We keep being asked for a robot cell that drills and countersinks aircraft panels: an arm on a floor rail that travels along a row of upright jigs. We'd build about 12 a year, each to order for one customer. Every line has a different length, so the design must stretch or shrink without starting again. This one needs at least 10 m of travel, covered in 12 s or less. The arm has to reach at least 2.5 m from its own upright axis to its wrist. It must carry 500 kg at the tool flange, because they'll hang other heads on it later. The flange is ISO 9409-1-200-6-M12.

The job is 6 mm holes in aluminium stacks up to 30 mm thick, square to the skin and with even countersinks. The layers need pressing together with at least 2.5 kN while it drills, and the chips must go at the cut. Panels never sit quite where the drawing says. It should change its own tools from a stock of at least 12 HSK 40 holders, and drill a test hole before it touches a panel.

The rail goes into a pit 17 m long, 3.6 m wide and 720 mm deep, and the moving platform has to run level with the shop floor. People will step on the rail. Nothing longer than 4 m gets through the goods door, and the crane lifts 3 t. There's 400 V three-phase fused at 32 A, and air at 6 bar. Fence, gate switches and outside stop buttons are the customer's and plug into our cell. Any stop must take the drive off everything, and nothing may drop.

# The design

**What sets the sizes**

Two loads matter. One is 500 kg on a level, outstretched arm, which sizes the shoulder, the elbow and the guides. The other is the 2.5 kN press on the panel, which sizes the head. The pit, the door and the customers' differing line lengths shape the rail.

**One travelling arm**

Fixed arms are the alternative. An arm with 2.8 m of reach, standing 1.5 m from the panel, covers 2 × √(2.8² − 1.5²) = 4.7 m, so 10 m needs three of them. One arm on a rail does it.

The bed is five bolted sections of 3 m, and another customer gets more or fewer. Travel is 15,000 mm, less two end buffers of 450 and 2,810 over the risers on the guide blocks, which meet them: 11.29 m.

Each section is welded from S355: 200 × 300 × 10 tube, laser-cut ribs and flat-bar seats. Welding distorts, so the seats and their 7 mm shoulders are milled in line afterwards, and guides and racks are clamped against them. On site, M20 screws level the bed on pads, the gap is grouted, and M24 anchors hold it.

Covers of 4 mm steel stay fixed, and the carriage reaches round their edges. Bearers leave at most 260 mm clear between them, so a 1 kN step there, spread along a cover, gives 1,000 × 260 / 4 over 1,301 mm³, or 50 MPa. The edges overhang the outer bearers by 195 mm, where the same step gives 1,000 × 195 / 1,301 = 150 MPa. In 3 mm steel that would be 266, and S355 yields at 355, only 1.3 times that. The step also prises at the screws on that side, 25 mm inside the bearer's edge, with 1,000 × 195 / 25 = 7.8 kN. One M6 would bear it all, so four share it, at about 2 kN each.

**Holding the carriage down and moving it**

With the arm level across the rail, payload and arm tip the carriage with about 29 kN m. Over guides 1,160 mm apart that is 25 kN off one side. The carriage weighs about 5.3 t loaded, 26 kN a side, so plain wheels would be about to lift. Six size 55 profile-rail blocks, rated 139 kN each, hold both ways.

A ball screw is out. A 55 mm steel shaft 11 m long whirls near 55 rpm, which at 40 mm lead is 0.04 m/s. A rack in 1.5 m lengths has no such limit. A 20 N m motor, a 16:1 gearbox and a pinion of 76.4 mm radius give 4.2 kN before losses, 3.9 kN rated and 12 kN at peak. At 3,000 rpm the carriage does 1.5 m/s.

It then holds ½ × 5,300 × 1.5² = 6.0 kJ. Two shock absorbers at each end take 13.6 kJ.

**The shoulder needs help**

The links are 1,300 and 1,025 mm, the second offset by 55, on a shoulder 500 mm out. That puts the wrist at 2,826 mm. The payload alone loads the shoulder with 500 × 9.81 × 2.616 m = 12.8 kN m. With the arm's own weight I estimate 22, and the 250:1 drive is rated 9.6.

A counterweight 1 m behind the shoulder would have to be 1.6 t to take off 16 kN m, and the carriage would haul it along. A hydropneumatic cylinder weighs about 83 kg. Its rod side of 3,436 mm² at 170 bar pulls 58 kN on a 275 mm lever, also 16 kN m. That leaves about 6 for the drive.

**Castings, and the screws in them**

Column, link arm, forearm and wrist are hollow, with seats on several sides. At twelve a year they are sand-cast in A356, with 1.5 to 2° of draft on most faces and 3 mm left on machined ones. The base doesn't swing, so it is ductile iron.

An M20 screw tightened to 200 kN would press bare aluminium with 200,000 / 327 = 610 MPa. An 8 mm steel ring under the shoulder's output screws spreads that to about 160 MPa, only just below the alloy's yield in the T6 temper. That is too close for a rough estimate, so the ring must be made thicker before release.

Steel pins with polyurethane sleeves end the travel of the three main axes. At peak torque the shoulder's pin takes 30 kN m / 0.285 m = 105 kN, so it sits 100 mm deep in a boss. The first axis turns 370°, which a fixed stop would prevent. Its pin instead drags a loose ring against one of two further pins.

**Wrist motors behind the elbow**

The elbow holds 6.5 kN m of payload and about 1.8 of wrist, against 9.0 rated. Three 21 kg motors at the wrist, 1.7 m further forward, would add 1.05 kN m and overload it. They stand behind the elbow and drive through three coaxial shafts. The outer one turns the roll reducer; the other two go on through bought spiral mitre gears and belts in the wrist.

The outer tube is 42CrMo4. The other two are 100Cr6, hardened, because needle bearings run on them. The 20 mm inner shaft turns at 3,030 rpm but would whirl near 1,800 over its 1.18 m span. A bronze bush near the middle raises that to about 7,000.

**Pressing, then drilling**

If the arm itself pressed the panel, its flexing would set the force. An 80 mm air cylinder on the head gives 5,027 mm² × 0.6 MPa = 3.0 kN over 60 mm of stroke. The spindle slides on the same frame as the nose, so its thrust only unloads the nose. To keep 2.5 kN on the nose, the drive must limit that thrust to 0.5 kN; the feed could give 2.6 rated and 7.5 at peak. The pressing force acts 545 mm from the wrist's bending axis: 1.6 kN m, against 3.4 rated.

A 750 W servo and a ball screw of 5 mm lead feed the spindle by 150 mm. Retracted, the drill's point lies 95 mm behind the nose's mouth. The drill stands 47 mm ahead of the countersink, enough for a 30 mm stack.

Four laser sensors square the head, a camera finds the panel, and a probe measures feed against the pressure plate. The frame is 6061 plate, with its deck and pressure plate milled; the nose is 42CrMo4. Air enters through six slots in the nose's tip and carries the chips off through a 25 mm hose.

**Changing tools**

The magazine stands on the shop floor beside the pit. Sixteen acetal clips grip the holders by their grooves. The nose sits on two pins and four magnets, so the robot can park it in a fork and bring the spindle's face flush to take a holder. A 10 mm aluminium coupon is clamped beside the fork for test holes.

**Cables, hoses and stopping**

An energy chain feeds the carriage. The arm's cables rise through the first reducer's 130 mm bore; the chip hose goes round the base in a rotary chain. At the wrist, head cables and hoses share one sleeve clamped to every link, so each joint has its own loop.

A stop works through two channels. It removes torque from the seven servo axes, spindle and feed, closes the brakes and vents the clamp. The cylinder's spring-applied rod lock then holds 5 kN, against the frame's 640 N.

The extractor's blower and the chiller would run on. Two contactors in series in the mains module therefore feed the breakers of both, one dropped by each stop channel, and a reset works only if both have opened. They carry 8 + 3 = 11 A and are rated 12; the two machines' rating plates must bear that out, or larger contactors go in.

**Building and servicing it**

1. Level, bolt and anchor the bed; fit guides, racks and covers.
2. Slide the carriage on from the open end, then close both ends with the buffers. This pit leaves less than 1.8 m beyond the rail, too little for the carriage, so here the last bed section must follow it.
3. Build the arm upward. The wrist comes complete from the bench.
4. Hang the head, fit cabinets and extractor, wire the cell and anchor the magazine.

Belted motors slide in slots for tension. A lubricator greases the pinion, and both wrist gear rooms have fill and drain plugs.

**Check against the brief**

- Travel of 10 m: met, 11.29 m.
- 10 m in 12 s: met by calculation, 8.2 s at 1 m/s², which needs 5.3 kN.
- Reach of 2.5 m: met, 2.83 m.
- 500 kg at the flange: not shown yet. With the arm level the elbow holds about 8.3 kN m of its rated 9.0, and the wrist's share is an estimate, so forearm and wrist must be weighed, and a stronger elbow drive fitted if they come out heavier. Other poses and fast moves are to be worked out and tested. The elbow has little in hand, so a head whose weight sits well beyond the flange must be lighter; how far out the other heads' weight will sit is still to be asked of the buyer.
- Flange and HSK 40: met.
- 2.5 kN press: 3.0 kN on upright panels before the drill bites. Whether 0.5 kN, less the cylinder's friction and whatever the 6 bar supply loses on its way, is enough thrust for drill and countersink is to be tested; if not, the cylinder needs a wider bore. Drilling straight up would leave 2.4.
- 30 mm stack: met.
- Squareness, countersink depth, hole position and chip removal: to be tested.
- Twelve tools and a test hole: met, 16 places, all drawn full, of which one must stay free for the tool in the spindle, and a coupon.
- Pit: met. The rail is 15.23 m long over its outriggers and cable trays, the carriage's equipment reaches 1.51 m from the centre line, and the deck lies at 720 mm.
- Stepping on the rail: met by calculation under 1 kN, with 50 MPa between the bearers and 150 at the overhanging edges, against a yield of 355; a step on a cover's corner, where the load spreads less, is still to be tested.
- Door: met, longest rigid piece 3.2 m. Crane: met by estimate, as the heaviest single lift, the bare carriage, is about 2 t against 3. The whole cell is about 14.7 t.
- 32 A: to be tested. Of 22 kW, extractor, spindle and chiller can take 9, so the axes can't all work hard at once, and the controller holds them together to the current that the others leave, by a limit set at commissioning. Extractor, spindle, chiller and 24 V supply are put down for 8, 10, 3 and 1 A of the 32, so that is 10 A, or 20 with the spindle at rest.
- Stops: provided for every axis, the spindle, the feed, the clamp, the extractor's blower and the chiller, and to be tested. That nothing drops isn't shown yet: each brake's torque has to be worked out against the arm with 500 kg on it, and a stronger brake fitted where it falls short.
- Other line lengths: met in steps of 3 m, with the energy chain and its trays set out anew.
- Outside stops and gates: met, they plug into the feed box.

Weak spots, all still open: at the far ends of the forearm's roll and the flange's turn, the sleeve bends to 60 to 80 mm radius where 150 is usual, and will wear sooner, so its loops must be lengthened or those turns shortened. With the flange down, the head lies along the forearm, so the wrist must be straightened before a full roll. The controller must also keep the long head clear of arm and magazine. The stop pins are sized for static torque, without impact. That one is the gravest: an arm running on at full speed with 500 kg could break them and hit someone. On the first axis, at 90°/s and 3.1 m out, the load alone brings ½ × 500 × 4.9² = 6.0 kJ. Even at 105 kN that takes 57 mm of buffer, where the sleeves are 6 mm thick, and would cost the 370° of swing. So the servo drive's safe limits on speed and position must slow each main axis ahead of its stops, early enough for the brake to catch one that runs on. That is still missed: how early has to be worked out for each axis from its brake's torque and the mass that it moves, and tested with 500 kg.

**Still to be put right**

The slowing ahead of the end stops, the thicker ring under the shoulder's output screws, and the sleeve's longer loops or shorter turns aren't in the model that follows, and hold up its release.

design.py (build123d, millimetres) builds the pieces and their assembly, and ends with product, the parts list, where each made piece names the folder of its shop programs. Part 1 of 8:

FILE: design.py
"""Rail-mounted drilling cell: floor rail, carriage with auxiliaries, 500 kg six-axis arm, drilling head and tool magazine."""
import functools
import math
from bisect import bisect
from collections import namedtuple
from contextlib import contextmanager
from itertools import accumulate

from build123d import *


X, Y, Z = Vector(1, 0, 0), Vector(0, 1, 0), Vector(0, 0, 1)


def ring(pcd, count, start=0, centre=(0, 0)):
    """The points of a bolt circle."""
    turns = [math.radians(start + 360 * k / count) for k in range(count)]
    return [(centre[0] + pcd / 2 * math.cos(t), centre[1] + pcd / 2 * math.sin(t)) for t in turns]


def grid(us, vs):
    return [(u, v) for u in us for v in vs]


def both(size, centre=0):
    return centre - size, centre + size


# Materials and finishes
S355, DC01, CRMO, RACE_STEEL = "structural steel S355", "steel DC01", "alloy steel 42CrMo4", "bearing steel 100Cr6"
IRON, A356, AL, AL_SHEET, POM = "ductile iron", "aluminium A356", "aluminium 6061-T6", "aluminium 5052-H32", "acetal (POM)"
LILAC, PALE, ORANGE, GREY, BLACK = "#9ea0c8 paint", "#c3c896 paint", "#c4532b paint", "#45484a paint", "#18181b paint"
STEEL, BLACKENED, BLACK_PLASTIC = "bright steel", "blackened steel", "black plastic"

# Threads, keys and allowances
PITCH = {3: 0.5, 4: 0.7, 5: 0.8, 6: 1, 8: 1.25, 10: 1.5, 12: 1.75, 14: 2, 16: 2, 18: 1.5, 20: 2.5, 24: 3}
OIL_PLUG = 18  # the one fine thread
CLEAR = {3: 3.4, 4: 4.5, 5: 5.5, 6: 6.6, 8: 9, 10: 11, 12: 13.5, 14: 15.5, 16: 17.5, 20: 22, 24: 26}
KEY = {10: (3, 1.2), 16: (5, 2), 20: (6, 3), 25: (8, 3), 32: (10, 3), 35: (6, 3), 38: (10, 3), 50: (14, 3.5), 55: (6, 3)}  # shaft: key width, height above the shaft; DIN 6885, but 6 wide in the thin walls of the 35 and 55 tubes
STOCK = 3  # left on a casting's machined faces
SHEET = 2
DRAFT, PILOT_PLAY, CUP_FIT = 2, 0.025, 0.06
RING_FIT, SLIP = 0.012, 0.04  # a bearing's inner ring on its k5 seat; play of keyed hubs, and of seats that take retaining compound
CORD, CORD_GROOVE = 3, (2.5, 4)  # O-rings, and the depth and width of their grooves: squeezed by 17%, filled to 71%

# Floor rail
SECTION, SECTIONS, BED_HALF = 3000, 5, 680
RAIL_LENGTH, SEAT_LENGTH = SECTION * SECTIONS, SECTION // 2
PAD, SOLE, SOLE_X, SPLICE, END_PLATE = 20, 20, (470, 830), 20, 25
BEAM, BEAM_X, BEAM_Z = (200, 300, 10), 570, PAD + SOLE  # wall
BEAM_TOP = BEAM_Z + BEAM[1]
SEAT, SEAT_X = (200, 28), 630
SEAT_TOP = BEAM_TOP + SEAT[1]
ANCHOR_X, ANCHORS, ANCHOR_DEPTH = 790, (210, 1070, 1930, 2790), 230
JACK_X, GROUT = 750, 5  # a levelling screw beside each anchor bears on the pad; the gap under the sole is grouted once the bed is true
RIB, RIBS = 10, range(250, SECTION, 500)
SPLICE_BOLTS, SPLICE_PINS = grid(both(400), (100, 270)), grid(both(300), [185])
GUIDE_X, GUIDE_SCREWS = 580, range(90, SEAT_LENGTH, 120)
SEAT_HOLDS = grid((150, 630, 870, 1350), [SEAT_X - GUIDE_X])  # holes under the guide by which the seat is held for facing
Guide = namedtuple("Guide", "width height hole head sink top gap block body flange length steel along across screw")
GUIDE_55 = Guide(53, 44, 16, 23, 20, 70, 13, 140, 94, 21, 205, 156, 95, 116, 12)  # ISO 12090-1 size 55
GUIDE_20 = Guide(20, 17.5, 6, 9.5, 8.5, 30, 4.6, 44, 44, 8, 77.5, 50.5, 36, 32, 5)  # ISO 12090-1 size 20
RACK, RACK_PITCH, RACK_TIP, RACK_SCREW_X, RACK_SCREWS = 50, 15, 740, 708, range(125, SEAT_LENGTH, 250)
RACK_MODULE, PINION_TEETH = RACK_PITCH / math.pi, 32
LAND, LAND_X = 7, (GUIDE_X + GUIDE_55.width / 2, RACK_TIP - RACK)  # the milled shoulders against which guides and racks are clamped and screwed
SHIELD_X, SHIELD_TOP, SHIELD_SCREW_X, SHIELD_SCREWS = 675, 520, 648, (270, 1230)
COVER_TOP, COVER_SHEET, COVER_PITCH, COVER_LIP, COVER_SCREW_X, COVER_SCREWS, BEARER = 600, 4, 500, 26, 460, (70, 190, 310, 430), 50
INNER_BEARER_X = 155  # 260 between bearers: a step of 1 kN stresses a cover to 50 MPa, and to 150 at its overhanging edge
BUFFER, BUFFER_STROKE, BUFFER_Z = 450, 150, 480  # a pair takes 13.6 kJ; the 5.3 t carriage brings 6 kJ at full speed, and is stopped with 30 kN on each
ARM_TOP, ARM_REACH, DUCT_X, DUCT, DUCT_START, DUCT_LENGTH = 290, 1000, 845, (110, 82), 1375, 2750
PALE_DUCTS, DUCT_HOLES = 3, (125, 375, 2375, 2625)  # every other hole meets a rib
TRAY_START, CHAIN_ANCHOR = 8000, 60  # from there on the duct is open, and the chain lies in it
CHAIN_LINK, LID_SCREWS = 64, (150, 975, 2600)
FEED_BOX, FEED_BOX_Z = (15, 295), (-70, 115)  # from its rib
GLIDE = SHEET + CHAIN_LINK  # the lids lie level with the chain's lower run, and the upper run glides on both between the walls of duct and trays

# Carriage: y from its near end
CARRIAGE_Y, CARRIAGE_LENGTH, DECK_HALF, DECK_TOP, DECK = 10900, 3140, 780, 720, 20
BLOCKS, BLOCK_TOP, RISER = (250, 1650, 2900), SEAT_TOP + GUIDE_55.top, (150, 90, 160)
SIDE_X, SIDE, SIDE_BOTTOM, SIDE_RIBS = 700, 20, 440, (20, 700, 1300, 1700, 2100, 2500, 2800, 3100)
BEAM_RIBS, BEAM_RIB = (-690, -430, -290, 730), 35  # on the near end beam: their places, and how far they stand out
LEDGE, CROSS_RIBS, CROSS_BOTTOM = (195, 30), (700, 1300, 1890, 2610), 612
SHELF_TIP, SHELF_LENGTH, PLINTH, ARM_PAD = -1410, 750, 30, 28
DRIVE_Y, DRIVE_TOP, DRIVE_SCREWS, GEARBOX_RATIO, GEARBOX_LENGTH = 1445, 465, grid(both(55), both(105)), 16, 260
DRIVE_X, PINION_Z, PINION_WIDTH = RACK_MODULE - RACK_TIP - RACK_MODULE * PINION_TEETH / 2, SEAT_TOP + 4 - DRIVE_TOP, 44
MESH_TRAVEL, MESH_SCREW, LUBRICATOR_Y = 3, (-82, 0, 10), 170  # the gearbox slides in its slots, and a screw pushes it into mesh
CHAIN_Y, CHAIN_Z, CHAIN_RADIUS, CHAIN_UPPER, CHAIN_PITCH, CHAIN_TAB = 2150, ARM_TOP + 284, 140, 540, 90, 2
TRAVEL = (BUFFER - CARRIAGE_Y - BLOCKS[0] + RISER[2] / 2, RAIL_LENGTH - BUFFER - CARRIAGE_Y - BLOCKS[-1] - RISER[2] / 2)
LIMIT_SWITCH, LIMIT_CAM = (1180, 490), 500  # a cam at each end holds the drive to creep speed; the edge of the near one is the rail's zero
TURN_CHAIN, TURN_CHAIN_RADIUS, TURN_CHAIN_BEND = (130, 49), 720, 150  # the rotary energy chain round the arm's base: width and height, and its two radii
TURN_CHAIN_START, TURN_CHAIN_RUN, TURN_CHAIN_LINK = -70, 96, 6  # degrees; each run grows or shrinks by half of A1's turn
TURN_CHAIN_SCREWS = grid(both(32, TURN_CHAIN_RADIUS), [0])
TROUGH_RADII, TROUGH_ARC, TROUGH_STARTS, TROUGH_PLATE, TROUGH_LEG = (650, 800), 105, (-75, 30), 8, 165
TROUGH_LEGS = range(15, TROUGH_ARC, 35)

# Auxiliary equipment: each cabinet's front left corner, and its width, depth and height
CONTROLLER_AT, CONTROLLER = (-80, 40, DECK_TOP + PLINTH), (840, 500, 830)
DOOR_X, DOOR_WIDTH, DOOR_LIP, PANEL, PANEL_AT, KEYS_Z, SWITCH_AT = 135, 630, 20, (320, 140), (335, 625), 415, (70, 485)
HEAD_CABINET_AT, HEAD_CABINET, HATCH = (-400, 740, DECK_TOP), (470, 470, 1020), (390, 810)
HATCH_AT = (30, HEAD_CABINET[2] - 10 - HATCH[1])  # it opens away from the rotary chain
HINGE_OFF, LOCK_X = 8, 45  # a hinge's axis from door and frame; the lock from the door's edge
EXTRACTOR_BOLTS = grid((-1250, -700, -290), (95, 560))
CYCLONE_AT, CYCLONE_RADIUS, BLOWER_X, BLOWER_Y, EXTRACTOR_FLOOR = (-1160, 330), 275, (-820, -620, -210), (50, 690), 160

# Arm: axes, and their angles as it stands
ARM_Y = 13150
SHOULDER = (500, 1045)
LINK_LENGTH, ELBOW_OFFSET, FOREARM_LENGTH, FLANGE_REACH = 1300, 55, 1025, 290
A2_ANGLE, A3_ANGLE = -59, 57
A5_ANGLE = 90 - A2_ANGLE - A3_ANGLE

# Servo motors with brake and resolver
Motor = namedtuple("Motor", "name square length spigot pcd screw shaft shaft_length kg plugs")  # the power plug, 630 V with a leading earth, and the resolver's
MAIN_MOTOR = Motor("AC servo motor 400 V 8 kW at 3000 rpm, 4500 rpm at most, 48 N m and 33 A at standstill, 150 N m and 102 A peak, with 24 V brake and resolver", 192, 400, 180, 215, 12, 38, 80, 45, ("M40", "M23"))
WRIST_MOTOR = Motor("AC servo motor 400 V 5 kW, 20 N m, 61 N m peak, with 24 V brake and resolver", 155, 260, 130, 165, 10, 32, 58, 21, ("M23", "M23"))
FEED_MOTOR = Motor("AC servo motor 400 V 750 W, 2.4 N m, 7 N m peak, with 24 V brake and resolver", 80, 150, 70, 90, 5, 16, 44, 3.2, ("M17", "M17"))

# Cycloidal reducers with their own main bearings and seals; the screws, class 12.9 with thread locker, carry the peak torque by friction; on aluminium their heads bear on steel rings
Reducer = namedtuple("Reducer", "name ratio flange thick body height spigot sunk case_pcd case_screw case_count output out_pcd out_screw out_count kg")
A1_GEAR = Reducer("hollow cycloidal reducer 200:1, 8800 N m", 200, 600, 45, 520, 130, 510, 20, 560, 16, 16, 480, 420, 20, 12, 215)
A2_GEAR = Reducer("cycloidal reducer 250:1, 12000 N m", 250, 520, 40, 440, 100, 440, 45, 480, 16, 20, 400, 300, 20, 12, 185)
A3_GEAR = Reducer("cycloidal reducer 250:1, 9000 N m", 250, 390, 35, 330, 85, 326, 40, 362, 12, 20, 300, 210, 16, 18, 90)
A4_GEAR = Reducer("hollow cycloidal reducer 220:1, 3700 N m", 220, 304, 40, 280, 100, 216, 10, 278, 10, 16, 236, 170, 12, 16, 42)
A5_GEAR = Reducer("cycloidal reducer 220:1, 3700 N m", 220, 294, 22, 250, 70, 240, 20, 272, 10, 16, 220, 180, 12, 16, 34)
A6_GEAR = Reducer("cycloidal reducer 140:1, 2400 N m", 140, 252, 25, 208, 70, 200, 20, 230, 10, 12, 180, 154, 12, 12, 24)

# Base
BASE_RADIUS, BASE_FOOT, BASE_TOP, BASE_WALL, BASE_FLANGE = 465, 545, 495, 22, 40
A1_SEAT, A1_SCREW_SINK, BASE_PLATE = 380, 7, 35
BASE_BOLTS = ring(1016, 4, 37) + ring(1016, 4, 53)
BASE_PINS = ring(1016, 2, 135)
BASE_TURN = -90  # its sockets face the cabinets, clear of the rotary chain
BASE_DRAINS = ring(740, 6, 15)
SOCKET_FACE, SOCKET_Z, SOCKET_WINDOW = -482, 190, (200, 150)
SOCKET_SCREWS = grid(both(112), both(60, SOCKET_Z))

# Rotating column: rows are x, bottom, top, left side, right side, fullness
COLUMN_SEAT = A1_SEAT + A1_GEAR.height
COLUMN_FLOOR, COLUMN_WALL, SKIRT_RADIUS, SKIRT_BOTTOM = 555, 24, 520, COLUMN_SEAT - 5 - STOCK
COLUMN_ROWS = [(-735, 900, 1014, -140, 105, 2.4, 0), (-660, 815, 1016, -192, 132, 2.6, 0), (-590, 670, 1018, -265, 168, 3, 0), (-490, 570, 1018, -340, 190, 3, 0), (-370, 530, 1018, -398, 205, 3, 0),
               (-150, 520, 1025, -450, 215, 3, 0), (80, 520, 1085, -455, 200, 3, 0), (300, 550, 1240, -400, 140, 3.2, 0), (500, 690, 1310, -320, 125, 3.4, 0), (660, 850, 1240, -270, 115, 3.4, 0)]
COLUMN_RIDGES = [(950, 42, 44), (815, 26, 16), (665, 34, 16)]  # height at the rear, half width and rise of the ridges that sweep along its left side and up to the barrel
MOTOR_WELL = (-370, 60, -75, 350)  # the oval opening over the A1 motor: from x to x, and from y to y
BARREL_RADIUS, BARREL_END, RECESS_RADIUS = 285, 365, 185
A2_SEAT, A2_MOTOR_SEAT = -145, 40
A1_MOTOR_OFFSET, A1_MOTOR_TURN = 185, 135
A1_MOTOR_AT = ring(2 * A1_MOTOR_OFFSET, 1, A1_MOTOR_TURN)[0]
A1_MOTOR_SEAT, A1_MOTOR_FACE = COLUMN_FLOOR - STOCK, 260
A1_THREAD = 49  # the M20 screws engage 45 of it: it would strip at 290 kN, against their preload of 200
FLOOR_RIB, FLOOR_RIB_TURNS = 20, (0, 30, 60, 180, 210, 240, 270, 300, 330)  # ribs tie the bosses of the A1 screws to the skirt and the walls; motor and dog stand between 60 and 180
FLOOR_RIB_OUTLINE = [(200, 530), (200, 572), (330, 660, 40), (410, 660, 40), (508, 585), (508, 530)]  # radius and height
COLUMN_HOLDS = [ring(1016, 1, turn)[0] for turn in (75, 105, 215, 245, 295, 325)]  # holes by which it is held for milling
CABLE_BORE, COLUMN_RELIEF = 130, 376
TAIL, TAIL_RADIUS, TAIL_ENDS = (-590, 730), 150, (-190, 270)
PAD_FACE, PAD_Z, RDC_X, INLET_X, OUTLET_X = -228, 780, -250, -30, 150
RDC_SCREWS = grid(both(105), [0])

# Balancer: with the link arm level it pulls 58 kN, which takes 16 kN m off the shoulder and leaves its drive 6 kN m at full payload
BALANCER_PIVOT, BALANCER_PIN, BALANCER_FACE, BALANCER_Y = (-560, 870), (-46, 281), -517, -545
PIVOT_ROOT, PIVOT_CORE = [(126, 60), (121, 190), (93, 235, 60)], [(84, 40), (78, 170), (61, 240)]  # radius and reach of the pivot's boss, which flares into the column's wall
BALANCER_PIN_D, BALANCER_EYE, BALANCER_BARREL, BALANCER_COLLAR = 60, 50, 650, 76
KEEPER, KEEPER_LENGTH, KEEPER_DEPTH, KEEPER_ROOT = 10, 30, 36, 55  # a set screw with thread locker stands in a groove of each pin, so that the pin can't creep out of its seat

# Link arm
LINK_FACE = A2_SEAT - A2_GEAR.height
A3_SEAT = LINK_FACE + A3_GEAR.height
LINK_MID, LINK_HALF, LINK_WALL, LINK_RADII, LINK_EDGE = -360, 105, 24, (255, 180), 45
LINK_FLOOR, LINK_LID = LINK_FACE - 38, -472
LINK_HOLDS = grid([300], both(150)) + grid([1080], both(110))  # holes by which it is held for milling
LINK_HUBS = [(0, A2_GEAR), (LINK_LENGTH, A3_GEAR)]
LINK_LOBE, LOBE_WALL, LINK_BOSS = (225, 92), 38, (66, 62)  # the box-shaped lobe under the balancer's pin: radii at hub and pin, wall, and radii of its boss at root and face

# End stops of the main axes, half a degree past their ranges
RANGES, OVERRUN = {"A1": (-185, 185), "A2": (-130, 20), "A3": (-100, 144)}, 0.5
STOP_PIN, STOP_SLEEVE, STOP_REACH = 50, (62, 40), (47, 72)
STOP_PIN_SEAT, DOG_BOSSES = 100, (120, 96)  # a boss backs each pin's whole shank: A2's peak torque, 105 kN on the pin, presses the seat's edge with 130 MPa
STOP_FACE, STOP_TOP = LINK_MID + LINK_HALF - STOCK, -230
A3_DOG = ring(464, 1, 185)[0]
LINK_DOGS = [BALANCER_PIN, (LINK_LENGTH + A3_DOG[0], A3_DOG[1])]
STOP_BLOCKS = {"A2": (A2_GEAR, A2_SEAT, (45, 261), 3), "A3": (A3_GEAR, A3_SEAT, (27,), 5)}  # they share so many of the reducer's screws, about these angles
A1_DOG, DRAG_TAB, DRAG_PIN_RADIUS = (0, 330), 70, 392  # A1 turns more than once: its dog drags a ring by its tab against one of two pins
DRAG_PIN_SEAT, DRAG_BOSS = 70, 100  # a boss under the base's plate backs each pin's whole shank
DRAG_TURN = round(RANGES["A1"][1] + OVERRUN - 180 + math.degrees(math.asin((DRAG_TAB + STOP_SLEEVE[0]) / 2 / A1_DOG[1])), 1)
DRAG_PINS = [ring(2 * DRAG_PIN_RADIUS, 1, turn)[0] for turn in both(DRAG_TURN + math.degrees(math.asin((DRAG_TAB + STOP_PIN) / 2 / DRAG_PIN_RADIUS)), -90 - BASE_TURN)]

# Forearm: x from the elbow, along the A4 axis
FOREARM_REAR, FOREARM_WALL, A3_MOTOR_SEAT = -430, 17, 185
WRIST_ROOT = -420
A4_SEAT = FOREARM_LENGTH + WRIST_ROOT - A4_GEAR.height
FOREARM_ROWS = [(FOREARM_REAR - STOCK, -262, 262, -152, 152, 6, 0), (-300, -228, 236, -155, 150, 5, 0), (-150, -186, 200, -158, 148, 4, 0), (0, -160, 172, -155, 144, 3, 0),
                (160, -132, 126, -132, 126, 2.2, 0), (290, -119, 118, -118, 118, 2, 0), (420, -118, 118, -118, 118, 2, 0), (A4_SEAT - 10, -124, 124, -124, 124, 2, 0)]
WRIST_MOTORS = {"A4": (-500, 172), "A5": (-545, -172), "A6": (-632, 0)}  # seat and height of each
HOUSING_WALL = 16
HOUSING_SCREWS, HOUSING_PINS = (grid(both(128), heights) for heights in ((-160, 0, 160), [80]))
A4_FLANGE, A4_NECK, A4_RING = 24, 258, 6  # the flange for the reducer, the diameter to which its back is faced
LOAD_PAD, PAD_HALF, PAD_COVER = (250, 0, 138), (55, 40), 6
PAD_SCREWS = grid(both(40, LOAD_PAD[0]), both(25))
HOOP_ROWS = [(-975, -262, 262, -182, 182, 3.6, 0), (-820, -272, 272, -185, 185, 3.6, 0), (-640, -274, 274, -186, 186, 3.7, 0),
             (-470, -280, 280, -186, 186, 4.8, 0), (-360, -270, 270, -184, 184, 6, 0), (-215, -240, 240, -174, 174, 6, 0)]
HOOP_NOTCH, HOOP_PRONG = [(-200, 166), (-500, 92, 120), (-625, 0, 55)], [(-200, 178), (-470, 245, 80), (-520, 310)]  # the inner and outer edge of a prong
HOOP_SCOOP = (-690, 190, 105, 22)  # the hollow behind the notch: its x, half length, half height and depth
HOOP_WALL, HOOP_SEAT, HOOP_SCREWS = 9, 158, grid([-385], both(165))

# Wrist: x from the wrist centre
FORK_GAP, CHEEK_FLOOR, CHEEK_FACE, WRIST_RADIUS = 140, 158, 180, 158
CHEEK_RADII, CROWN_RADII, CROWN, CROWN_WALL, COVER_SEAT = (90, 130), (50, 66), 32, 7, 8  # a cover's rear and front radius at its rim and on its crown; its height, wall, and height under the screws
A5_APEX, A6_APEX = -320, -220  # where the mitre pairs' axes cross
CHEEKS = {1: A6_APEX, -1: A5_APEX}
SLEEVE_D, SLEEVE_FLANGE, SLEEVE_SCREWS = 90, 128, ring(110, 4, 45)
ROOT_RIM, ROOT_BUSH = 5, 100  # the rim centres the wrist on the A4 reducer's output
PULLEY_BUSH, A5_PILOT = 70, 14  # the bush reaches through the cheek and so far into the A5 reducer's output, which it centres
FRONT_BEARING_X, BEARING_CAP = -180, 54
Seal = namedtuple("Seal", "shaft outside width")  # DIN 3760
SLEEVE_SEAL, ROOT_SEAL, SWING_SEAL, INNER_SEAL = Seal(32, 45, 7), Seal(35, 52, 7), Seal(SLEEVE_D, 110, 12), Seal(20, 26, 4)
SLEEVE_SEAL_Z, ROOT_SEAL_Z, SWING_SEAL_Y = 91, 11, 111  # their air sides
SLEEVE_CORD_Z, ROOT_CORD_Z, SPIGOT_CORD_Z = 150, 17, -10  # the O-rings
A5_SEAT = A5_GEAR.height - FORK_GAP
TOOL_FLANGE = 30
A6_SEAT = FLANGE_REACH - TOOL_FLANGE - A6_GEAR.height
TOOL_SCREWS, TOOL_PIN, TOOL_PILOT = ring(200, 6, 30), (100, 0), 125  # ISO 9409-1-200-6-M12
FLANGE_HOLDS = ring(204, 4, 45)  # holes by which the flange is held for milling
MITRE_MODULE, MITRE_TEETH, MITRE_SPIRAL, MITRE_FACE, MITRE_BACK, MITRE_BACKLASH = 4, 20, 35, 18, 66, 0.14  # they run at up to 12.7 m/s
PULLEY_TEETH, PULLEY_WIDTH = 32, 34  # HTD 8M
CHEEK_BELT, CHEEK_PULLEY, PULLEY_Y, SHORT_KEY = 21, 25, 190, 22  # carbon-corded 8M belts, which bear the motors' peak pull of 1.5 kN
SHAFTS = {"A4": (55, 41, -480, 595), "A5": (35, 25, -525, 677), "A6": (20, 0, -570, 858.5)}  # outside, bore, rear end, front end
STEADY_X, COLLAR_X, SHAFT_WASHER_X = 60, FOREARM_LENGTH + A6_APEX - MITRE_BACK - 7, FOREARM_LENGTH + FRONT_BEARING_X + 14  # on the inner shaft, whose end screw clamps bearing, spacer and gear against the collar
WRIST_OIL, SWING_OIL = (-280, 0, 134), (0, 20, 145)  # the mitre gears dip in oil; the rooms roll over and so have no breather, and their seals bear the 0.2 bar of warming
WRIST_BELTS, ROLLER, ROLLER_THROW, ROLLER_TOP = {1: (720, -105), -1: (920, -140)}, 60, 5, 44  # each cheek's belt length, and the x of its tension roller
MOTOR_TRAVEL = 1.5  # a belted motor slides so far each way on screws a size under its holes; it is pulled out with a gauge, and clamped

# Drilling head: x toward the nose, z up from the flange's face
ADAPTER, ADAPTER_SCREWS = 25, grid(both(145), both(120))
TOP_PLATE_X, TOP_PLATE_HALF, TOP_PLATE_Z = (-170, 330), 150, -95
CLAMP_BLOCKS, CLAMP_RAIL, CLAMP_RAIL_X, CLAMP_STROKE, CLAMP_Z = grid((-60, 230), both(120)), 460, -160, 60, -72
HEAD_PLATE, HEAD_HALF, HEAD_FRONT, HEAD_BOTTOM = 15, 160, 410, -435
HEAD_DECK = TOP_PLATE_Z - GUIDE_20.top
HEAD_CEILING = HEAD_DECK - HEAD_PLATE
SIDE_OUTLINE = [(430, -105, 5), (-210, -105, 5), (-210, -215, 10), (135, HEAD_BOTTOM, 20), (430, HEAD_BOTTOM, 5)]
DECK_SCREWS, FRONT_SCREWS, TIE_SCREWS = grid((-130, 20, 200, 370), [HEAD_DECK - 7.5]), grid([420], (-170, -280, -390)), grid((180, 360), [HEAD_BOTTOM + 7.5])
DECK_PINS, FRONT_PINS, BULKHEAD_PINS, RAIL_SHOULDER = grid((-100, 340), [HEAD_DECK - 7.5]), grid([420], (-200, -360)), grid([80], (-185, -235)), 3
FEED_BLOCKS, FEED_RAIL, FEED_RAIL_X, FEED_STROKE = grid((130, 220), both(45)), 320, 90, 150
SLIDE_X, SLIDE_Z, SEAT_SPAN = (90, 260), HEAD_CEILING - GUIDE_20.top - HEAD_PLATE, (145, 205)
DRILL_Z, SPINDLE_D, SPINDLE_NOSE, NOSE_LENGTH, NOSE_SCREWS = -255, 100, 280, 90, ring(92, 4, 45)
NOSE_FOOT, NOSE_GROOVE, NOSE_PINS, NOSE_MAGNETS, CHIP_PORT = 30, (56, 20, 26.2), ring(90, 2), ring(84, 4, 45), (0, -100)  # about the drill's axis
NOSE_TIP, NOSE_MOUTH, NOSE_BORE, NOSE_SLOTS, NOSE_SLOT = 44, 32, 50, 6, (10, 9)  # air sweeps in over the work through 540 mm2 of slots, and leaves round the countersink through 650
CHIP_ROOM, CHIP_SPIGOT = 62, 38
LINER_SKIN = [(22.5, 5), (22.5, 21.5), (18.5, 26), (14.5, 67), (10.5, 70)]
LINER_BORE = [(21, 0), (21, 21), (17, 25), (13, 66), (8, 69.5), (8, 70)]  # radius and height: it clears the chuck by 1 at full feed
CYLINDER_LENGTH, ROD_LOCK = 114, 70
CLAMP_AIR = {"lock": (-262, -ROD_LOCK / 2), "back": (-295, -ROD_LOCK - 9), "out": (-328, 9 - ROD_LOCK - CYLINDER_LENGTH)}  # each hose's place on the head box, and along the cylinder
SCREW_AXIS, FEED_AXIS, FEED_BELT_X, FEED_TENSION = (-115, -205), (-115, -320), 55, 2.5  # the motor slides in slots to tension the belt
SEAT_SCREWS, CAP_SCREWS, BULKHEAD_SCREWS = grid(both(12, 175), both(74)), grid(both(15, 175), both(61)), grid([80], (-165, -255))
BRACKET_SCREWS, LUG_SCREWS, BOOM_SCREWS = grid((-135, -95, 95, 135), [-60]), grid([-135], both(22)), grid([-180], (-40, 0, 40))
LASERS, CAMERA, HUB = grid(both(80), both(50, DRILL_Z)), (128, DRILL_Z), (0, -410)
THRUST_SCREWS = ring(42, 4, 45, SCREW_AXIS)
HEAD_BOX_SCREWS, HEAD_BOX_TOP, HEAD_SUPPLY = grid((-410, -230), both(48)), 56, (-206, -225)  # the box is low, so that the dress pack passes between it and the wrist
BOOM_SHEET, BOOM_WIDTH, BOOM_STEP, BOOM_END = 6, 120, (-430, -480), -715
HEAD_CHAIN_BEND, HEAD_CHAIN_RADIUS, HEAD_LINK = -830, 90, 44
BOOM_SHELF = SLIDE_Z + 2 * HEAD_CHAIN_RADIUS - HEAD_LINK  # the chain's upper run lies on it

# Tool magazine
MAGAZINE_AT = (-3390, 12500, DECK_TOP)  # the rail lies in a pit, and the magazine stands on the shop floor, level with the deck
POST_SPAN, POST, POST_HEIGHT, FOOT, FOOT_ANCHORS = 1200, 290, 1440, (950, 330, 25), grid(both(430), both(110))
CAP_Z = FOOT[2] + POST_HEIGHT
RACK_FACE, RACK_HEIGHT, TOOL_ROWS, TOOL_PLACES, CLIP = 180, 500, (150, 390), range(-100, 1301, 200), 6
GRIP_GROOVE, CLIP_LIP, CLIP_SCREWS = (34.8, 16), 1.9, grid([0], (-53, -75))  # ISO 12164 HSK 40: the root of its 60 degree groove, and its distance from the face
POCKET_REACH, NOSE_PARK = 90, (820, 1135)  # the holders lie level, their tapers toward the robot
ROOF, HOOD_RISE, HOOD_REACH = (-90, 890), 55, 130  # the rear edge and far end of the low roof; the hood over the tools steps up from it
FIXTURE_FACE, FIXTURE_BACK, FIXTURE_TOP = 150, -80, 1400
FIXTURES = {"coupon": (175, 560, 915), "nose": (600, 1030, 1040)}  # each frame from y to y, and its lower edge
COUPON_FACE, COUPON_Y, COUPON_Z = FIXTURE_FACE + 10, (225, 510), (985, 1335)
COUPON_SCREWS, COUPON_HOLES = grid((275, 460), (1005, 1315)), grid(range(290, 451, 40), [1100])

# Electrics, all
Plug = namedtuple("Plug", "socket stands")  # the socket's diameter or sides, and how far the plug stands out
PLUGS = {"M40": Plug((40,), 90), "M23": Plug((23,), 64), "M17": Plug((17,), 52), "M12": Plug((12,), 40), "M8": Plug((8,), 30), "RJ45": Plug((16, 14), 22), "USB-C": Plug((12, 7), 22), "D-sub": Plug((53, 13), 34),
         "heavy-duty": Plug((72, 42), 60), "pluggable": Plug((24, 12), 10), "ferrule": Plug((40, 12), 0), "fitting": Plug((18,), 0), "mould": Plug((8,), 0)}
HEAVY_DUTY, COLLAR, BACK, BOARD, STANDOFF, CLAMP_WIDTH, LUG = "heavy-duty 24", 4, 6, 1.6, 10, 30, 2
BASE_TRUNK, TRUNK, FOREARM_TRUNK, ARM_FEED, DRESS_PACK, SUPPLY, WRIST_BUNDLE = 56, 48, 58, 50, 46, 32, 28  # the bundles' diameters
COLUMN_BUNDLE, MAINS, HEAD_LOOP, RAIL_FEED, HEAD_FEED, PAIR, AIR, SINGLE = 38, 26, 24, 22, 22, 14, 12, 8
SMALL_ENTRY = 38  # thicker bundles take the large gland
OIL = 8  # 20 m of 6 mm bore pass 2 l/min of spindle oil at 2.1 bar
VACUUM, VACUUM_BORE = 30, 25  # the chip hose: 25 kPa draw about 85 m3/h through its 16 m, at 48 m/s
Unit = namedtuple("Unit", "at width height depth")
MAINS_MODULE, COMPUTER, SERVO_DRIVE, POWER_SUPPLY = Unit((130, 540), 180, 220, 240), Unit((310, 540), 120, 220, 240), Unit((605, 540), 410, 220, 260), Unit((290, 122), 90, 120, 120)
SAFETY_CONTROLLER = Unit((660, 315), 120, 100, 110)
INVERTER, CHILLER, AIR_UNIT = Unit((125, 700), 160, 330, 240), Unit((335, 740), 200, 410, 300), Unit((350, 330), 90, 130, 110)
FAN_AT, HEAD_FAN_AT, FAN_PCD, FAN_DEPTH, OUTLET_AT = (290, 305), (160, 320), 162, 51, (400, 750)
EXHAUST_AT, EXHAUST = (313, 840), (150, 200)
STOP_AT, SAFETY_AT, SAFETY_BOARD, RESOLVER_BOARD = (105, 690), (530, 190), (130, 80), (170, 76)
BACK_EARTHS, FRONT_EARTH, HEAD_EARTHS, DECK_EARTHS, BED_EARTH = ((70, 740), (300, 50)), (70, 740), {"back": (40, 70), "front": (230, 70)}, ((160, 600), (30, 670), (-160, 1290)), (770, 875)
RESOLVER_PLUG, SAFETY_PLUGS = (0, 24), {"J1": (-48, 28), "J5": (-30, 28), "J4": (-12, 28), "J3": (16, 28), "J6": (-36, -31), "J2": (31, -31)}
CONTROLLER_ENTRIES = {"supply": ((797, 110), MAINS), "arm": ((688, 110), ARM_FEED), "rail": ((420, 110), RAIL_FEED), "head": ((70, 110), HEAD_FEED), "extractor": ((170, 250), SINGLE)}
HEAD_CABINET_ENTRIES, HEAD_OUTLET = {"mains": ((80, 140), HEAD_FEED), "air": ((200, 60), AIR)}, ((110, 110), MAINS)
DECK_CLAMPS = {"supply 1": ((735, 1300), SUPPLY, 90), "supply 2": ((735, 900), SUPPLY, 90), "arm 1": ((640, 1000), ARM_FEED, 90), "arm 2": ((340, 1420), ARM_FEED, 0),
               "rail 1": ((340, 1000), RAIL_FEED, 90), "rail 2": ((-560, 1330), RAIL_FEED, 0), "chips": ((230, 1050), VACUUM, 90)}
BASE_SOCKETS, DATA_SOCKET, BASE_CLAMP, BRACKET_Z = {"head": 62, "main": 0, "wrist": -62}, (-31, 250), -250, 120
FOREARM_CLAMPS = [(-130, ((330, 0), FOREARM_TRUNK, 90)), (A3_SEAT, ((-330, -10), WRIST_BUNDLE, 0))]
FOREARM_PADS = [(face, ring(d + 20, 2, 90 + turn, at)) for face, (at, d, turn) in FOREARM_CLAMPS]
BOOM_CLAMP, TAIL_CLAMP, FRAME_CLAMP, HOSE_CLAMP, PROBE, FEED_PLUG_X = -600, -268, (-110, -215), (170, 5), (86, -225), -342
LINK_CLAMPS = grid((540, 780), [0])
WRIST_CLAMP, CLAMP_PAD, SWING_BRACKET = ((-290, 0), DRESS_PACK, 90), 5, A6_SEAT + A6_GEAR.thick
SWING_CLAMPS = [((-60, -300), DRESS_PACK, 35), ((70, -300), DRESS_PACK, -35)]  # where the loop of A5 ends and that of A6 starts; both lead away from the cheek
HEAD_CLAMP_Z, DRESS_BRACKET, DRESS_SCREWS = -135, 84, grid(both(22), [-40])
HOSE_ARMS, HOSE_RADIUS, HOSE_ARM_SCREWS = (180 + TURN_CHAIN_START, 40, -50), 580, grid([492], both(28))
HUB_HALF, HUB_INLET, HUB_PORTS = 150, -40, (-80, -100, 80, 100, 128)


# ---------------------------------------------------------------- features

Feature = namedtuple("Feature", "kind at way size depth")  # way points out of the metal
FEATURES, CATALOGUE = [], {}
UP, CUT = (Align.CENTER, Align.CENTER, Align.MIN), Mode.SUBTRACT


def listed(**entry):
    """Enters a piece in the catalogue under its function's name. It is built once, and keeps its features for the machine programs."""
    def enter(make):
        @functools.cache
        def once():
            FEATURES.clear()
            solid = make()
            once.features = list(FEATURES)
            return solid
        once.folder, once.entry = make.__name__[5:], entry
        once.title = once.folder.replace("_", " ").capitalize()
        CATALOGUE[once.title] = once
        return once
    return enter


def made(material, finish, **more):
    return listed(material=material, finish=finish, **more)


def bought(name, finish, kg, material="steel", **more):
    return listed(bought=name, finish=finish, grams=round(kg * 1000), material=material, **more)


def on_x(x, points):
    return [(x, u, v) for u, v in points]


def on_y(y, points):
    return [(u, y, v) for u, v in points]


def on_z(z, points):
    return [(u, v, z) for u, v in points]


def facing(at, way):
    """The plane at a point whose normal is way; its x lies along X, or along Y where way does."""
    return Plane(at, x_dir=Y if abs(way.X) > 0.99 else X - way * way.X, z_dir=way)


def outline(*corners):
    """A face from corners (x, y) or (x, y, radius)."""
    points, edges, ends = [Vector(c[0], c[1]) for c in corners], [], []
    for k, corner in enumerate(corners):
        p = points[k]
        if len(corner) < 3 or not corner[2]:
            ends.append((p, p))
            continue
        a, b = (points[k - 1] - p).normalized(), (points[(k + 1) % len(points)] - p).normalized()
        half = math.acos(a.dot(b)) / 2
        back = corner[2] / math.tan(half)
        ends.append((p + a * back, p + b * back))
        edges.append(Edge.make_three_point_arc(ends[-1][0], p + (a + b).normalized() * corner[2] * (1 / math.sin(half) - 1), ends[-1][1]))
    edges += [Edge.make_line(ends[k - 1][1], ends[k][0]) for k in range(len(ends)) if (ends[k - 1][1] - ends[k][0]).length > 1e-6]
    face = Face(Wire(edges))
    return face if face.normal_at().Z > 0 else -face


def oblong(x0, x1, y0, y1, r=0):
    return outline((x0, y0, r), (x1, y0, r), (x1, y1, r), (x0, y1, r))


def disc(d, centre=(0, 0)):
    return Face(Wire.make_circle(d / 2, Plane((*centre, 0))))


def hull(first, second):
    """The face that a band round two circles (x, y, radius) encloses."""
    a, b, ra, rb = Vector(*first[:2]), Vector(*second[:2]), first[2], second[2]
    u = (b - a).normalized()
    lean = (ra - rb) / (b - a).length
    left, right = (u * lean + Z.cross(u) * side * math.sqrt(1 - lean ** 2) for side in (1, -1))
    return Face(Wire([Edge.make_line(a + right * ra, b + right * rb), Edge.make_three_point_arc(b + right * rb, b + u * rb, b + left * rb),
                      Edge.make_line(b + left * rb, a + left * ra), Edge.make_three_point_arc(a + left * ra, a - u * ra, a + right * ra)]))


def slot(d, centre, travel):
    """A hole drawn out both ways by travel (x, y)."""
    return hull(*((centre[0] + way * travel[0], centre[1] + way * travel[1], d / 2) for way in (-1, 1)))


def spun(profile, at=(0, 0, 0), way=Z):
    """The solid of revolution of a profile of (radius, height) corners."""
    return Solid.revolve(facing(at, way) * (Plane.XZ * outline(*profile)), 360, Axis(at, way))


def cone(at, way, d, height, draft=DRAFT):
    return spun([(0, 0), (d / 2, 0), (d / 2 - height * math.tan(math.radians(draft)), height), (0, height)], at, way)


def drafted(face, left, right, edge=0, y=0):
    """A side outline drawn out both ways from a parting at y, with draft and rounded edges."""
    halves = []
    for reach in (left, -right):
        side = Plane.XZ.offset(-y) * face
        half = Solid.extrude_taper(side if reach < 0 else -side, Y * reach, DRAFT)
        halves.append(half.fillet(edge, half.faces().sort_by(Axis.Y)[-(reach > 0)].edges()) if edge else half)
    return halves[0].fuse(halves[1])


def prism(face, plane, thickness, mode=Mode.ADD):
    extrude(plane * face, thickness, dir=plane.z_dir, mode=mode)


def block(x0, x1, y0, y1, z0, z1, r=0, mode=Mode.ADD):
    prism(oblong(x0, x1, y0, y1, r), Plane.XY.offset(z0), z1 - z0, mode)


def boss(points, way, d, height, mode=Mode.ADD):
    with Locations(*(facing(p, way) for p in points)):
        Cylinder(d / 2, height, align=UP, mode=mode)


def note(kind, points, way, size, depth):
    FEATURES.extend(Feature(kind, Vector(p), way, size, depth) for p in points)


def plate(face, thickness, plane=Plane.XY):
    """The blank of a flat piece."""
    prism(face, plane, thickness)
    FEATURES.append(Feature("plate", plane, plane.z_dir, face, thickness))


def bar(width, height, length, wall=0, r=0):
    """A length of flat bar or box section along X, lying on z = 0."""
    prism(oblong(*both(width / 2), 0, height, r), Plane.YZ, length)
    if wall:
        prism(oblong(*both(width / 2 - wall), wall, height - wall, r - wall), Plane.YZ, length, CUT)
    note("bar", [(0, 0, height / 2)], X, (width, height, wall, r), length)


def turned(*profile):
    """The blank of a round piece, from its (radius, z) corners."""
    revolve(Plane.XZ * outline(*profile), Axis.Z)
    note("turned", [(0, 0, 0)], Z, profile, 0)


def folded(points, thickness, length, radius=None):
    """Sheet bent along Y: points (x, z) follow its face, and the metal lies to their left."""
    radius, path = radius or 1.5 * thickness, [Vector(*p) for p in points]
    runs = [(b - a).normalized() for a, b in zip(path, path[1:])]
    near, far = [], []
    for p, a, b in zip(path, runs[:1] + runs, runs + runs[-1:]):
        turn = a.cross(b).Z
        q = p + Z.cross(a + b) * thickness / (1 + a.dot(b))
        near.append((p.X, p.Y, abs(turn) > 1e-6 and radius + thickness * (turn > 0)))
        far.append((q.X, q.Y, abs(turn) > 1e-6 and radius + thickness * (turn < 0)))
    prism(outline(*near, *far[::-1]), Plane.XZ.offset(-length), length)
    note("folded", [(0, 0, 0)], Y, (points, thickness, radius), length)


def drill(points, way, d, depth, kind="drill"):
    """Through holes."""
    boss(points, -way, d, depth, CUT)
    note(kind, points, way, d, depth)


def blind(points, way, d, depth, core, kind):
    """Blind holes that are tapped or reamed, with the drilled run-out under them."""
    floor = depth + (2 * PITCH[d] if kind == "tap" else 2)
    full = depth if kind == "tap" else floor - 0.1
    add([spun([(0, 0), (d / 2, 0), (d / 2, -full), (core / 2, -full), (core / 2, -floor), (0, -floor - 0.3 * core)], p, way) for p in points], mode=CUT)
    note(kind, points, way, d, depth)


def tap(points, way, m, depth):
    blind(points, way, m, depth, round(m - PITCH[m], 1), "tap")


def tap_through(points, way, m, depth):
    drill(points, way, m, depth, "tap through")


def ream(points, way, d, depth):
    blind(points, way, d, depth, d - 0.2, "ream")


def ream_through(points, way, d, depth):
    drill(points, way, d, depth, "ream through")


def bore(points, way, d, depth, cored=0, lead=0):
    """Round seats and counterbores, opened from a cored hole if there is one, with a lead-in chamfer."""
    mouth = [(d / 2 + lead, 0), (d / 2, -lead)] if lead else [(d / 2, 0)]
    add([spun([(0, 0), *mouth, (d / 2, -depth), (0, -depth)], p, way) for p in points], mode=CUT)
    note("bore", points, way, (d, cored, lead), depth)


def spot_face(points, way, d, cored=0, stock=STOCK):
    """Takes a casting's stock off a round face."""
    bore([Vector(p) + way * stock for p in points], way, d, stock, cored)


def pocket(face, plane, way, depth, kind="pocket"):
    """A recess under an outline that lies on the plane."""
    extrude(plane * face, depth, dir=-way, mode=CUT)
    note(kind, [plane.origin], way, plane * face, depth)


def window(face, plane, way, depth):
    pocket(face, plane, way, depth, "window")


def rebate(length, shoulder, edge, top, depth):
    """A step along a bar, from the y of its shoulder to the y of its edge."""
    block(0, length, *sorted((shoulder, edge)), top - depth, top, mode=CUT)
    note("rebate", [(0, shoulder, top)], Z, edge, depth)


def groove(root, z0, z1):
    add(spun([(root / 2, z0), (root, z0), (root, z1), (root / 2, z1)]), mode=CUT)
    note("groove", [(0, 0, z0)], Z, root, z1 - z0)


def cord_groove(seat, z):
    """The groove for an O-ring in a spigot of that diameter."""
    groove(seat - 2 * CORD_GROOVE[0], *both(CORD_GROOVE[1] / 2, z))


def at_x(x):
    return Plane.YZ.offset(x)


def at_y(y):
    return Plane.XZ.offset(-y)


def at_z(z):
    return Plane.XY.offset(z)


def port(name, at, way, by):
    """The socket, terminal row or hose coupling of a bought unit."""
    kind, *pins = by.split()
    size = PLUGS[kind].socket
    if kind == "pluggable":
        size = max(size[0], round(math.prod(map(float, pins))) + 2), size[1]
    prism(oblong(*both(size[0] / 2), *both(size[1] / 2)) if len(size) > 1 else disc(*size), facing(at, way), COLLAR)
    note("port", [Vector(at) + way * COLLAR], way, (name, by), 0)


def saddle_screws(at, d, turn=0):
    """The two screws of a clamp for a bundle d across, which runs at that angle."""
    return ring(d + 20, 2, 90 + turn, at)


def entry_screws(at, d):
    return ring(116 if d > SMALL_ENTRY else 60, 2, 90, at)


def entry_holes(plane, at, d, thickness):
    """The hole under a cable entry, wide enough for the plugs, and its two threads."""
    drill([plane.from_local_coords(at)], plane.z_dir, 90 if d > SMALL_ENTRY else 40, thickness)
    tap_through([plane.from_local_coords(p) for p in entry_screws(at, d)], plane.z_dir, 6, thickness)


def unit_screws(unit, at=(0, 0)):
    return grid(both(unit.width / 2 - 15, at[0]), both(unit.height / 2 + 12, at[1]))


def board_screws(size, at=(0, 0)):
    return grid(both(size[0] / 2 - 5, at[0]), both(size[1] / 2 - 5, at[1]))


def keyway(shaft, z0, z1):
    """The groove in a hub's bore, toward +X."""
    width, proud = KEY[shaft]
    block(0, shaft / 2 + proud + 0.2, *both(width / 2), z0, z1, mode=CUT)
    note("keyway", [(0, 0, z0)], Z, (width, shaft / 2 + proud + 0.2), z1 - z0)


def key_seat(shaft, z, length=28):
    """The slot for a key in a shaft along Z, toward +X."""
    half = KEY[shaft][0] / 2
    pocket(oblong(*both(half), *both(length / 2, z), half), at_x(shaft / 2), X, half)


def mastering_hole(at, way, depth=8):
    """Each axis has one on either side of its joint, and a two-pin gauge drops into both at its zero only (A2 at -90, A3 at 90)"""
    ream([at], way, 6, depth)


# ---------------------------------------------------------------- lofted bodies

def section(x, y0, y1, z0, z1, n, mid, slope, side, reliefs=(None, None)):
    """The outline across X at x: y0 to y1 wide at height mid, z0 to z1 high. n: 2 an ellipse, 3 full, 6 nearly square; (above, below) if they differ. Both halves lean in from mid by slope, the draft.
    reliefs: for each half, a function of x and y that raises ridges on it, or sinks flutes."""
    y, half, edges = (y0 + y1) / 2, (y1 - y0) / 2, []
    for high, power, relief in zip((z1 - mid, z0 - mid), n if isinstance(n, tuple) else (n, n), reliefs):
        spans = 24 if relief else 12
        if abs(high) < 1e-6:
            edges.append(Edge.make_line((x, y1, mid), (x, y0, mid)))
            continue
        lean = min(slope * abs(high), 0.6 * half)
        turns = [k * math.pi / 400 for k in range(401)]
        rise = [abs(math.sin(t)) ** (2 / power) if 0 < k < 400 else 0 for k, t in enumerate(turns)]
        across = [y + (half - lean * r) * math.copysign(abs(math.cos(t)) ** (2 / power), math.cos(t)) for t, r in zip(turns, rise)]
        fine = [Vector(x, u, mid + high * r * (1 + relief(x, u) / abs(high) if relief else 1)) for u, r in zip(across, rise)]
        run = [0, *accumulate((b - a).length for a, b in zip(fine, fine[1:]))]
        spots = [(bisect(run, s := run[-1] * k / spans) - 1, s) for k in range(1, spans)]
        points = [fine[0], *(fine[i] + (fine[i + 1] - fine[i]) * ((s - run[i]) / (run[i + 1] - run[i])) for i, s in spots), fine[-1]]
        ways = [Vector(0, -lean, way * high).normalized() * (run[-1] / spans) for way in (1, -1)]
        edges.append(Edge.make_spline(points, ways, parameters=list(range(spans + 1)), scale=False))
    return Wire([edges[side < 0], Edge.make_line((x, y0, mid), (x, y1, mid))] if side else edges)


def rounded(s, depth, how):
    """Rows that close the end s over depth: a "dome", a barrel about "y" or "z" (which narrows at its tip, for draft), or "flat" with an edge of that radius."""
    x, y0, y1, z0, z1, n, mid = s
    y, out = (y0 + y1) / 2, []
    for f in (0.12, 0.2, 0.3, 0.4, 0.5, 0.6, 0.7, 0.8, 0.87, 0.93, 0.97, 0.99, 1):
        fy, fz = {"dome": (f, f), "y": (1, f), "z": (f, 1 - (1 - f) ** 4 * 1.3), "flat": (1, 1)}[how]
        edge = abs(depth) * (1 - f) * (how == "flat")
        out.append((x + depth * (1 - math.sqrt(1 - f * f)), y + (y0 - y) * fy + edge, y + (y1 - y) * fy - edge, mid + (z0 - mid) * fz + edge, mid + (z1 - mid) * fz - edge, n, mid))
    return out

def even(rows):
    """Rows at even steps, on curves that pass through the given ones and never overshoot them: a loft through uneven sections bulges."""
    flat = [(*r[:5], *(r[5] if isinstance(r[5], tuple) else (r[5], r[5])), r[6]) for r in rows]
    steps = [math.hypot(b[0] - a[0], max(abs(v - u) for u, v in zip(a[1:5], b[1:5]))) for a, b in zip(flat, flat[1:])]
    rates = [[(v - u) / h for u, v in zip(a, b)] for a, b, h in zip(flat, flat[1:], steps)]
    slopes = [rates[0], *([2 * p * q / (p + q) if p * q > 0 else 0 for p, q in zip(a, b)] for a, b in zip(rates, rates[1:])), rates[-1]]
    out, count = [], min(max(round(sum(steps) / 15), 20), 40)
    for i in range(count):
        s, k = i * sum(steps) / (count - 1), 0
        while k < len(steps) - 1 and s > steps[k]:
            s, k = s - steps[k], k + 1
        t, h = s / steps[k], steps[k]
        r = [(1 + 2 * t) * (1 - t) ** 2 * a + t * (1 - t) ** 2 * h * p + t * t * (3 - 2 * t) * b + t * t * (t - 1) * h * q for a, b, p, q in zip(flat[k], flat[k + 1], slopes[k], slopes[k + 1])]
        out.append((*r[:5], (r[5], r[6]), r[7]))
    return out


def laid(rows, wall, start, end, past):
    rows = [(*r[:5], r[5] if len(r) > 5 else 2.5, r[6] if len(r) > 6 else (r[3] + r[4]) / 2) for r in rows]
    if wall:
        slope = lambda k, i: (rows[min(k + 1, len(rows) - 1)][i] - rows[max(k - 1, 0)][i]) / (rows[min(k + 1, len(rows) - 1)][0] - rows[max(k - 1, 0)][0])
        rows = [(r[0], *(r[i] + wall * math.hypot(1, slope(k, i)) * (1 if i % 2 else -1) for i in range(1, 5)), *r[5:]) for k, r in enumerate(rows)]
    for way, how in ((1, start), (-1, end)):
        first, rest = (rows[0], rows[1:]) if way > 0 else (rows[-1], rows[-2::-1])
        first = (first[0] + way * (wall if how else -past * bool(wall)), *first[1:])
        rows = ((rounded(first, way * max(how[0] - wall, 1), how[1]) if how else [first]) + rest)[::way]
    return even(rows)


def body(rows, wall=0.0, start=None, end=None, side=0, past=1.0, draft=1.5, at=Plane.XY, reliefs=(None, None), straight=False):
    """A smooth solid along X through rows (x, y0, y1, z0, z1, n, mid); n and mid may be left off; mid = z0 (a flat bottom) is for solid bodies with square or dome ends only.
    start, end: (depth, "dome", "y", "z" or "flat") closes that end inside the first or last x, round or with an edge radius, and the next row lies further in than depth; None cuts it square and leaves it open.
    With wall: the room inside, which runs past an open end. side: 1 or -1 gives only what lies above or below mid; a room then reaches 1 past it, so that a half shell is the one less the other. at: where X, Y and Z lie. straight: the 20 to 40 sections are joined by straight lines, as in a pattern built of layers."""
    rows = [(*r[:6], r[6] - side * bool(wall)) for r in laid(rows, wall, start, end, past)]
    near = [(rows[max(k - 1, 0)], rows[min(k + 1, len(rows) - 1)]) for k in range(len(rows))]
    steep = [min(math.hypot(1, max(abs(b[1] - a[1]), abs(b[2] - a[2])) / (b[0] - a[0])), 4) for a, b in near]
    return Solid.make_loft([at * section(*r, math.tan(math.radians(draft)) * s, side, reliefs) for r, s in zip(rows, steep)], straight)


def swell(at, middle, reach, power=2):
    """1 at the middle, fading away on both sides; a higher power keeps it level for longer."""
    return math.exp(-abs((at - middle) / reach) ** power)


def ruled(rows, wall=0, first=-math.inf, last=math.inf, facets=0):
    """A body of rounded sections that are joined straight; rows are x, bottom, top, left side, right side and fullness. With wall: the room inside, from x = first to last.
    With facets: so many flats in each corner, as a core box built of boards gives."""
    wires, lean = [], math.tan(math.radians(DRAFT))
    for k, (x, *sides, n, mid) in enumerate(rows):
        before, after = rows[max(k - 1, 0)], rows[min(k + 1, len(rows) - 1)]
        bottom, top, left, right = (v + (-1) ** i * wall * math.hypot(1, (after[i + 1] - before[i + 1]) / (after[0] - before[0])) for i, v in enumerate(sides))
        corners, a = [], (top - bottom) / 2
        for y, start, end in ((-left, bottom, top), (-right, top, bottom)):
            b, drop = abs(y), math.copysign(y * lean, end - start)
            r = min((1 - 2 ** (-1 / n)) * 2 * a * b / (a + b - math.hypot(a, b)), 0.97 * b, 0.97 * (a - abs(drop)))
            corners += [(0, start), (y, start + drop, r), (y, end - drop, r)]
        rim = outline(*corners)
        if facets:
            arcs = [edge for edge in rim.edges() if edge.geom_type == GeomType.CIRCLE]
            points = sorted((arc @ (i / facets) for arc in arcs for i in range(facets + 1)), key=lambda p: (p.X < 0, math.copysign(p.Y, p.X)))
            rim = outline((0, bottom), *((p.X, p.Y) for p in points if p.X > 0), (0, top), *((p.X, p.Y) for p in points if p.X < 0))
        wires.append((at_x(min(max(x, first), last)) * rim).outer_wire())
    return Solid.make_loft(wires, True)


# ---------------------------------------------------------------- floor rail

@made(S355, LILAC)
def make_bed_beam():
    with BuildPart() as beam:
        bar(*BEAM[:2], SECTION - 2 * SPLICE, BEAM[2], 20)
    return beam.part


@made(S355, LILAC)
def make_sole_plate():
    with BuildPart() as sole:
        plate(oblong(*SOLE_X, 0, SECTION), SOLE)
        drill(on_z(SOLE, grid([ANCHOR_X], ANCHORS)), Z, 28, SOLE)
        tap_through(on_z(SOLE, grid([JACK_X], ANCHORS)), Z, 20, SOLE)
        tap(on_z(SOLE, [BED_EARTH]), Z, 6, 10)
    return sole.part


@made(S355, LILAC)
def make_levelling_pad():
    with BuildPart() as pad:
        plate(oblong(-260, 70, *both(70), 5), PAD - GROUT)
        drill([(0, 0, PAD - GROUT)], Z, 28, PAD - GROUT)
    return pad.part


@made(S355, LILAC)
def make_splice_plate():
    top = COVER_TOP - COVER_SHEET
    right = [(BED_HALF, BEAM_Z), (BED_HALF, BEAM_TOP), (492, BEAM_TOP, 10), (492, top), (330, top), (290, top - 50, 10)]
    with BuildPart() as splice:
        plate(outline(*right, *((-c[0], *c[1:]) for c in right[::-1])), SPLICE, Plane.XZ)
        drill(on_y(-SPLICE, SPLICE_BOLTS), -Y, CLEAR[20], SPLICE)
        ream_through(on_y(-SPLICE, SPLICE_PINS), -Y, 20, SPLICE)
    return splice.part


@made(S355, LILAC)
def make_bulkhead():
    inside, top = BEAM_X - BEAM[0] / 2, COVER_TOP - COVER_SHEET - BEARER
    with BuildPart() as bulkhead:
        plate(oblong(*both(inside), BEAM_Z + 20, top), RIB, Plane.XZ)
        drill(on_y(-RIB, grid(both(200), [300])), -Y, 260, RIB)
    return bulkhead.part


@made(S355, LILAC)
def make_cover_bearer():
    with BuildPart() as bearer:
        bar(BEARER, BEARER, SECTION - 2 * SPLICE, 6, 12)
        tap_through(on_z(BEARER, grid([y + v - SPLICE for y in range(0, SECTION, COVER_PITCH) for v in COVER_SCREWS], [0])), Z, 6, 6)
    return bearer.part


@made(S355, LILAC)
def make_inner_bearer():
    with BuildPart() as bearer:
        bar(BEARER, BEARER, SECTION - SPLICE, 4, 8)
    return bearer.part


def rib_blank(reach):
    """The gusset under a guide seat; with a reach, it has an arm for the duct or tray."""
    root = BEAM_X + BEAM[0] / 2
    arm = [(760, ARM_TOP - 50, 8), (reach, ARM_TOP - 28), (reach, ARM_TOP), (738, ARM_TOP, 5)] if reach else []
    plate(outline((root + 20, BEAM_Z), (822, BEAM_Z), (822, BEAM_Z + 20), *arm, (722, BEAM_TOP), (root + 20, BEAM_TOP), (root, BEAM_TOP - 20), (root, BEAM_Z + 20)), RIB, at_y(RIB / 2))


@made(S355, LILAC)
def make_bed_rib():
    with BuildPart() as rib:
        rib_blank(0)
    return rib.part


@made(S355, LILAC)
def make_duct_rib():
    with BuildPart() as rib:
        rib_blank(DUCT_X + DUCT[0] / 2)
        tap([(DUCT_X - 30, 0, ARM_TOP)], Z, 5, 10)
    return rib.part


@made(S355, LILAC)
def make_tray_rib():
    with BuildPart() as rib:
        rib_blank(ARM_REACH)
        tap([(DUCT_X - 30, 0, ARM_TOP)], Z, 5, 10)
    return rib.part


def seat_blank():
    bar(SEAT[0], SEAT[1] + LAND, SEAT_LENGTH)
    for shoulder, edge in zip(LAND_X, both(-SEAT[0] / 2)):
        rebate(SEAT_LENGTH, SEAT_X - shoulder, edge, SEAT[1] + LAND, LAND)
    drill(on_z(SEAT[1], SEAT_HOLDS), Z, CLEAR[6], SEAT[1])
    tap_through(on_z(SEAT[1], grid(GUIDE_SCREWS, [SEAT_X - GUIDE_X])), Z, 14, SEAT[1])
    tap(on_z(SEAT[1] + LAND, grid(SHIELD_SCREWS, [SEAT_X - SHIELD_SCREW_X])), Z, 6, 12)


@made(S355, LILAC)
def make_guide_seat():
    with BuildPart() as seat:
        seat_blank()
    return seat.part


@made(S355, LILAC)
def make_rack_seat():
    with BuildPart() as seat:
        seat_blank()
        tap_through(on_z(SEAT[1], grid(RACK_SCREWS, [SEAT_X - RACK_SCREW_X])), Z, 12, SEAT[1])
    return seat.part


@made(DC01, LILAC)
def make_side_shield():
    with BuildPart() as shield:
        folded([(SHIELD_X - 42, SEAT_TOP + LAND), (SHIELD_X, SEAT_TOP + LAND), (SHIELD_X, SHIELD_TOP)], 3, SECTION - 8)
        drill(on_z(SEAT_TOP + LAND + 3, grid([SHIELD_SCREW_X], [start + y - 4 for start in (0, SEAT_LENGTH) for y in SHIELD_SCREWS])), Z, CLEAR[6], 3)
    return shield.part


@made(S355, LILAC)
def make_rail_cover():
    with BuildPart() as cover:
        folded([(BED_HALF, -COVER_LIP), (BED_HALF, 0), (-BED_HALF, 0), (-BED_HALF, -COVER_LIP)], COVER_SHEET, COVER_PITCH - 12)
        drill(on_z(0, grid(both(COVER_SCREW_X), [y - 6 for y in COVER_SCREWS])), Z, CLEAR[6], COVER_SHEET)
    return cover.part


@made("rubber NBR", "black rubber")
def make_seam_strip():
    quarter = [(650, 35), (620, 35), (620, 110, 10), (540, 110, 10), (540, 35, 5)]
    with BuildPart() as strip:
        plate(outline(*((c[0] * a, c[1] * b, *c[2:]) for a, b in ((1, 1), (-1, 1), (-1, -1), (1, -1)) for c in quarter[::a * b])), 4)
    return strip.part


@made("rubber NBR", "black rubber")
def make_end_strip():
    half = [(650, 8), (650, 60), (620, 60), (620, 130, 10), (540, 130, 10), (540, 60, 5)]
    with BuildPart() as strip:
        plate(outline(*half, *((-c[0], *c[1:]) for c in half[::-1])), 4)
    return strip.part
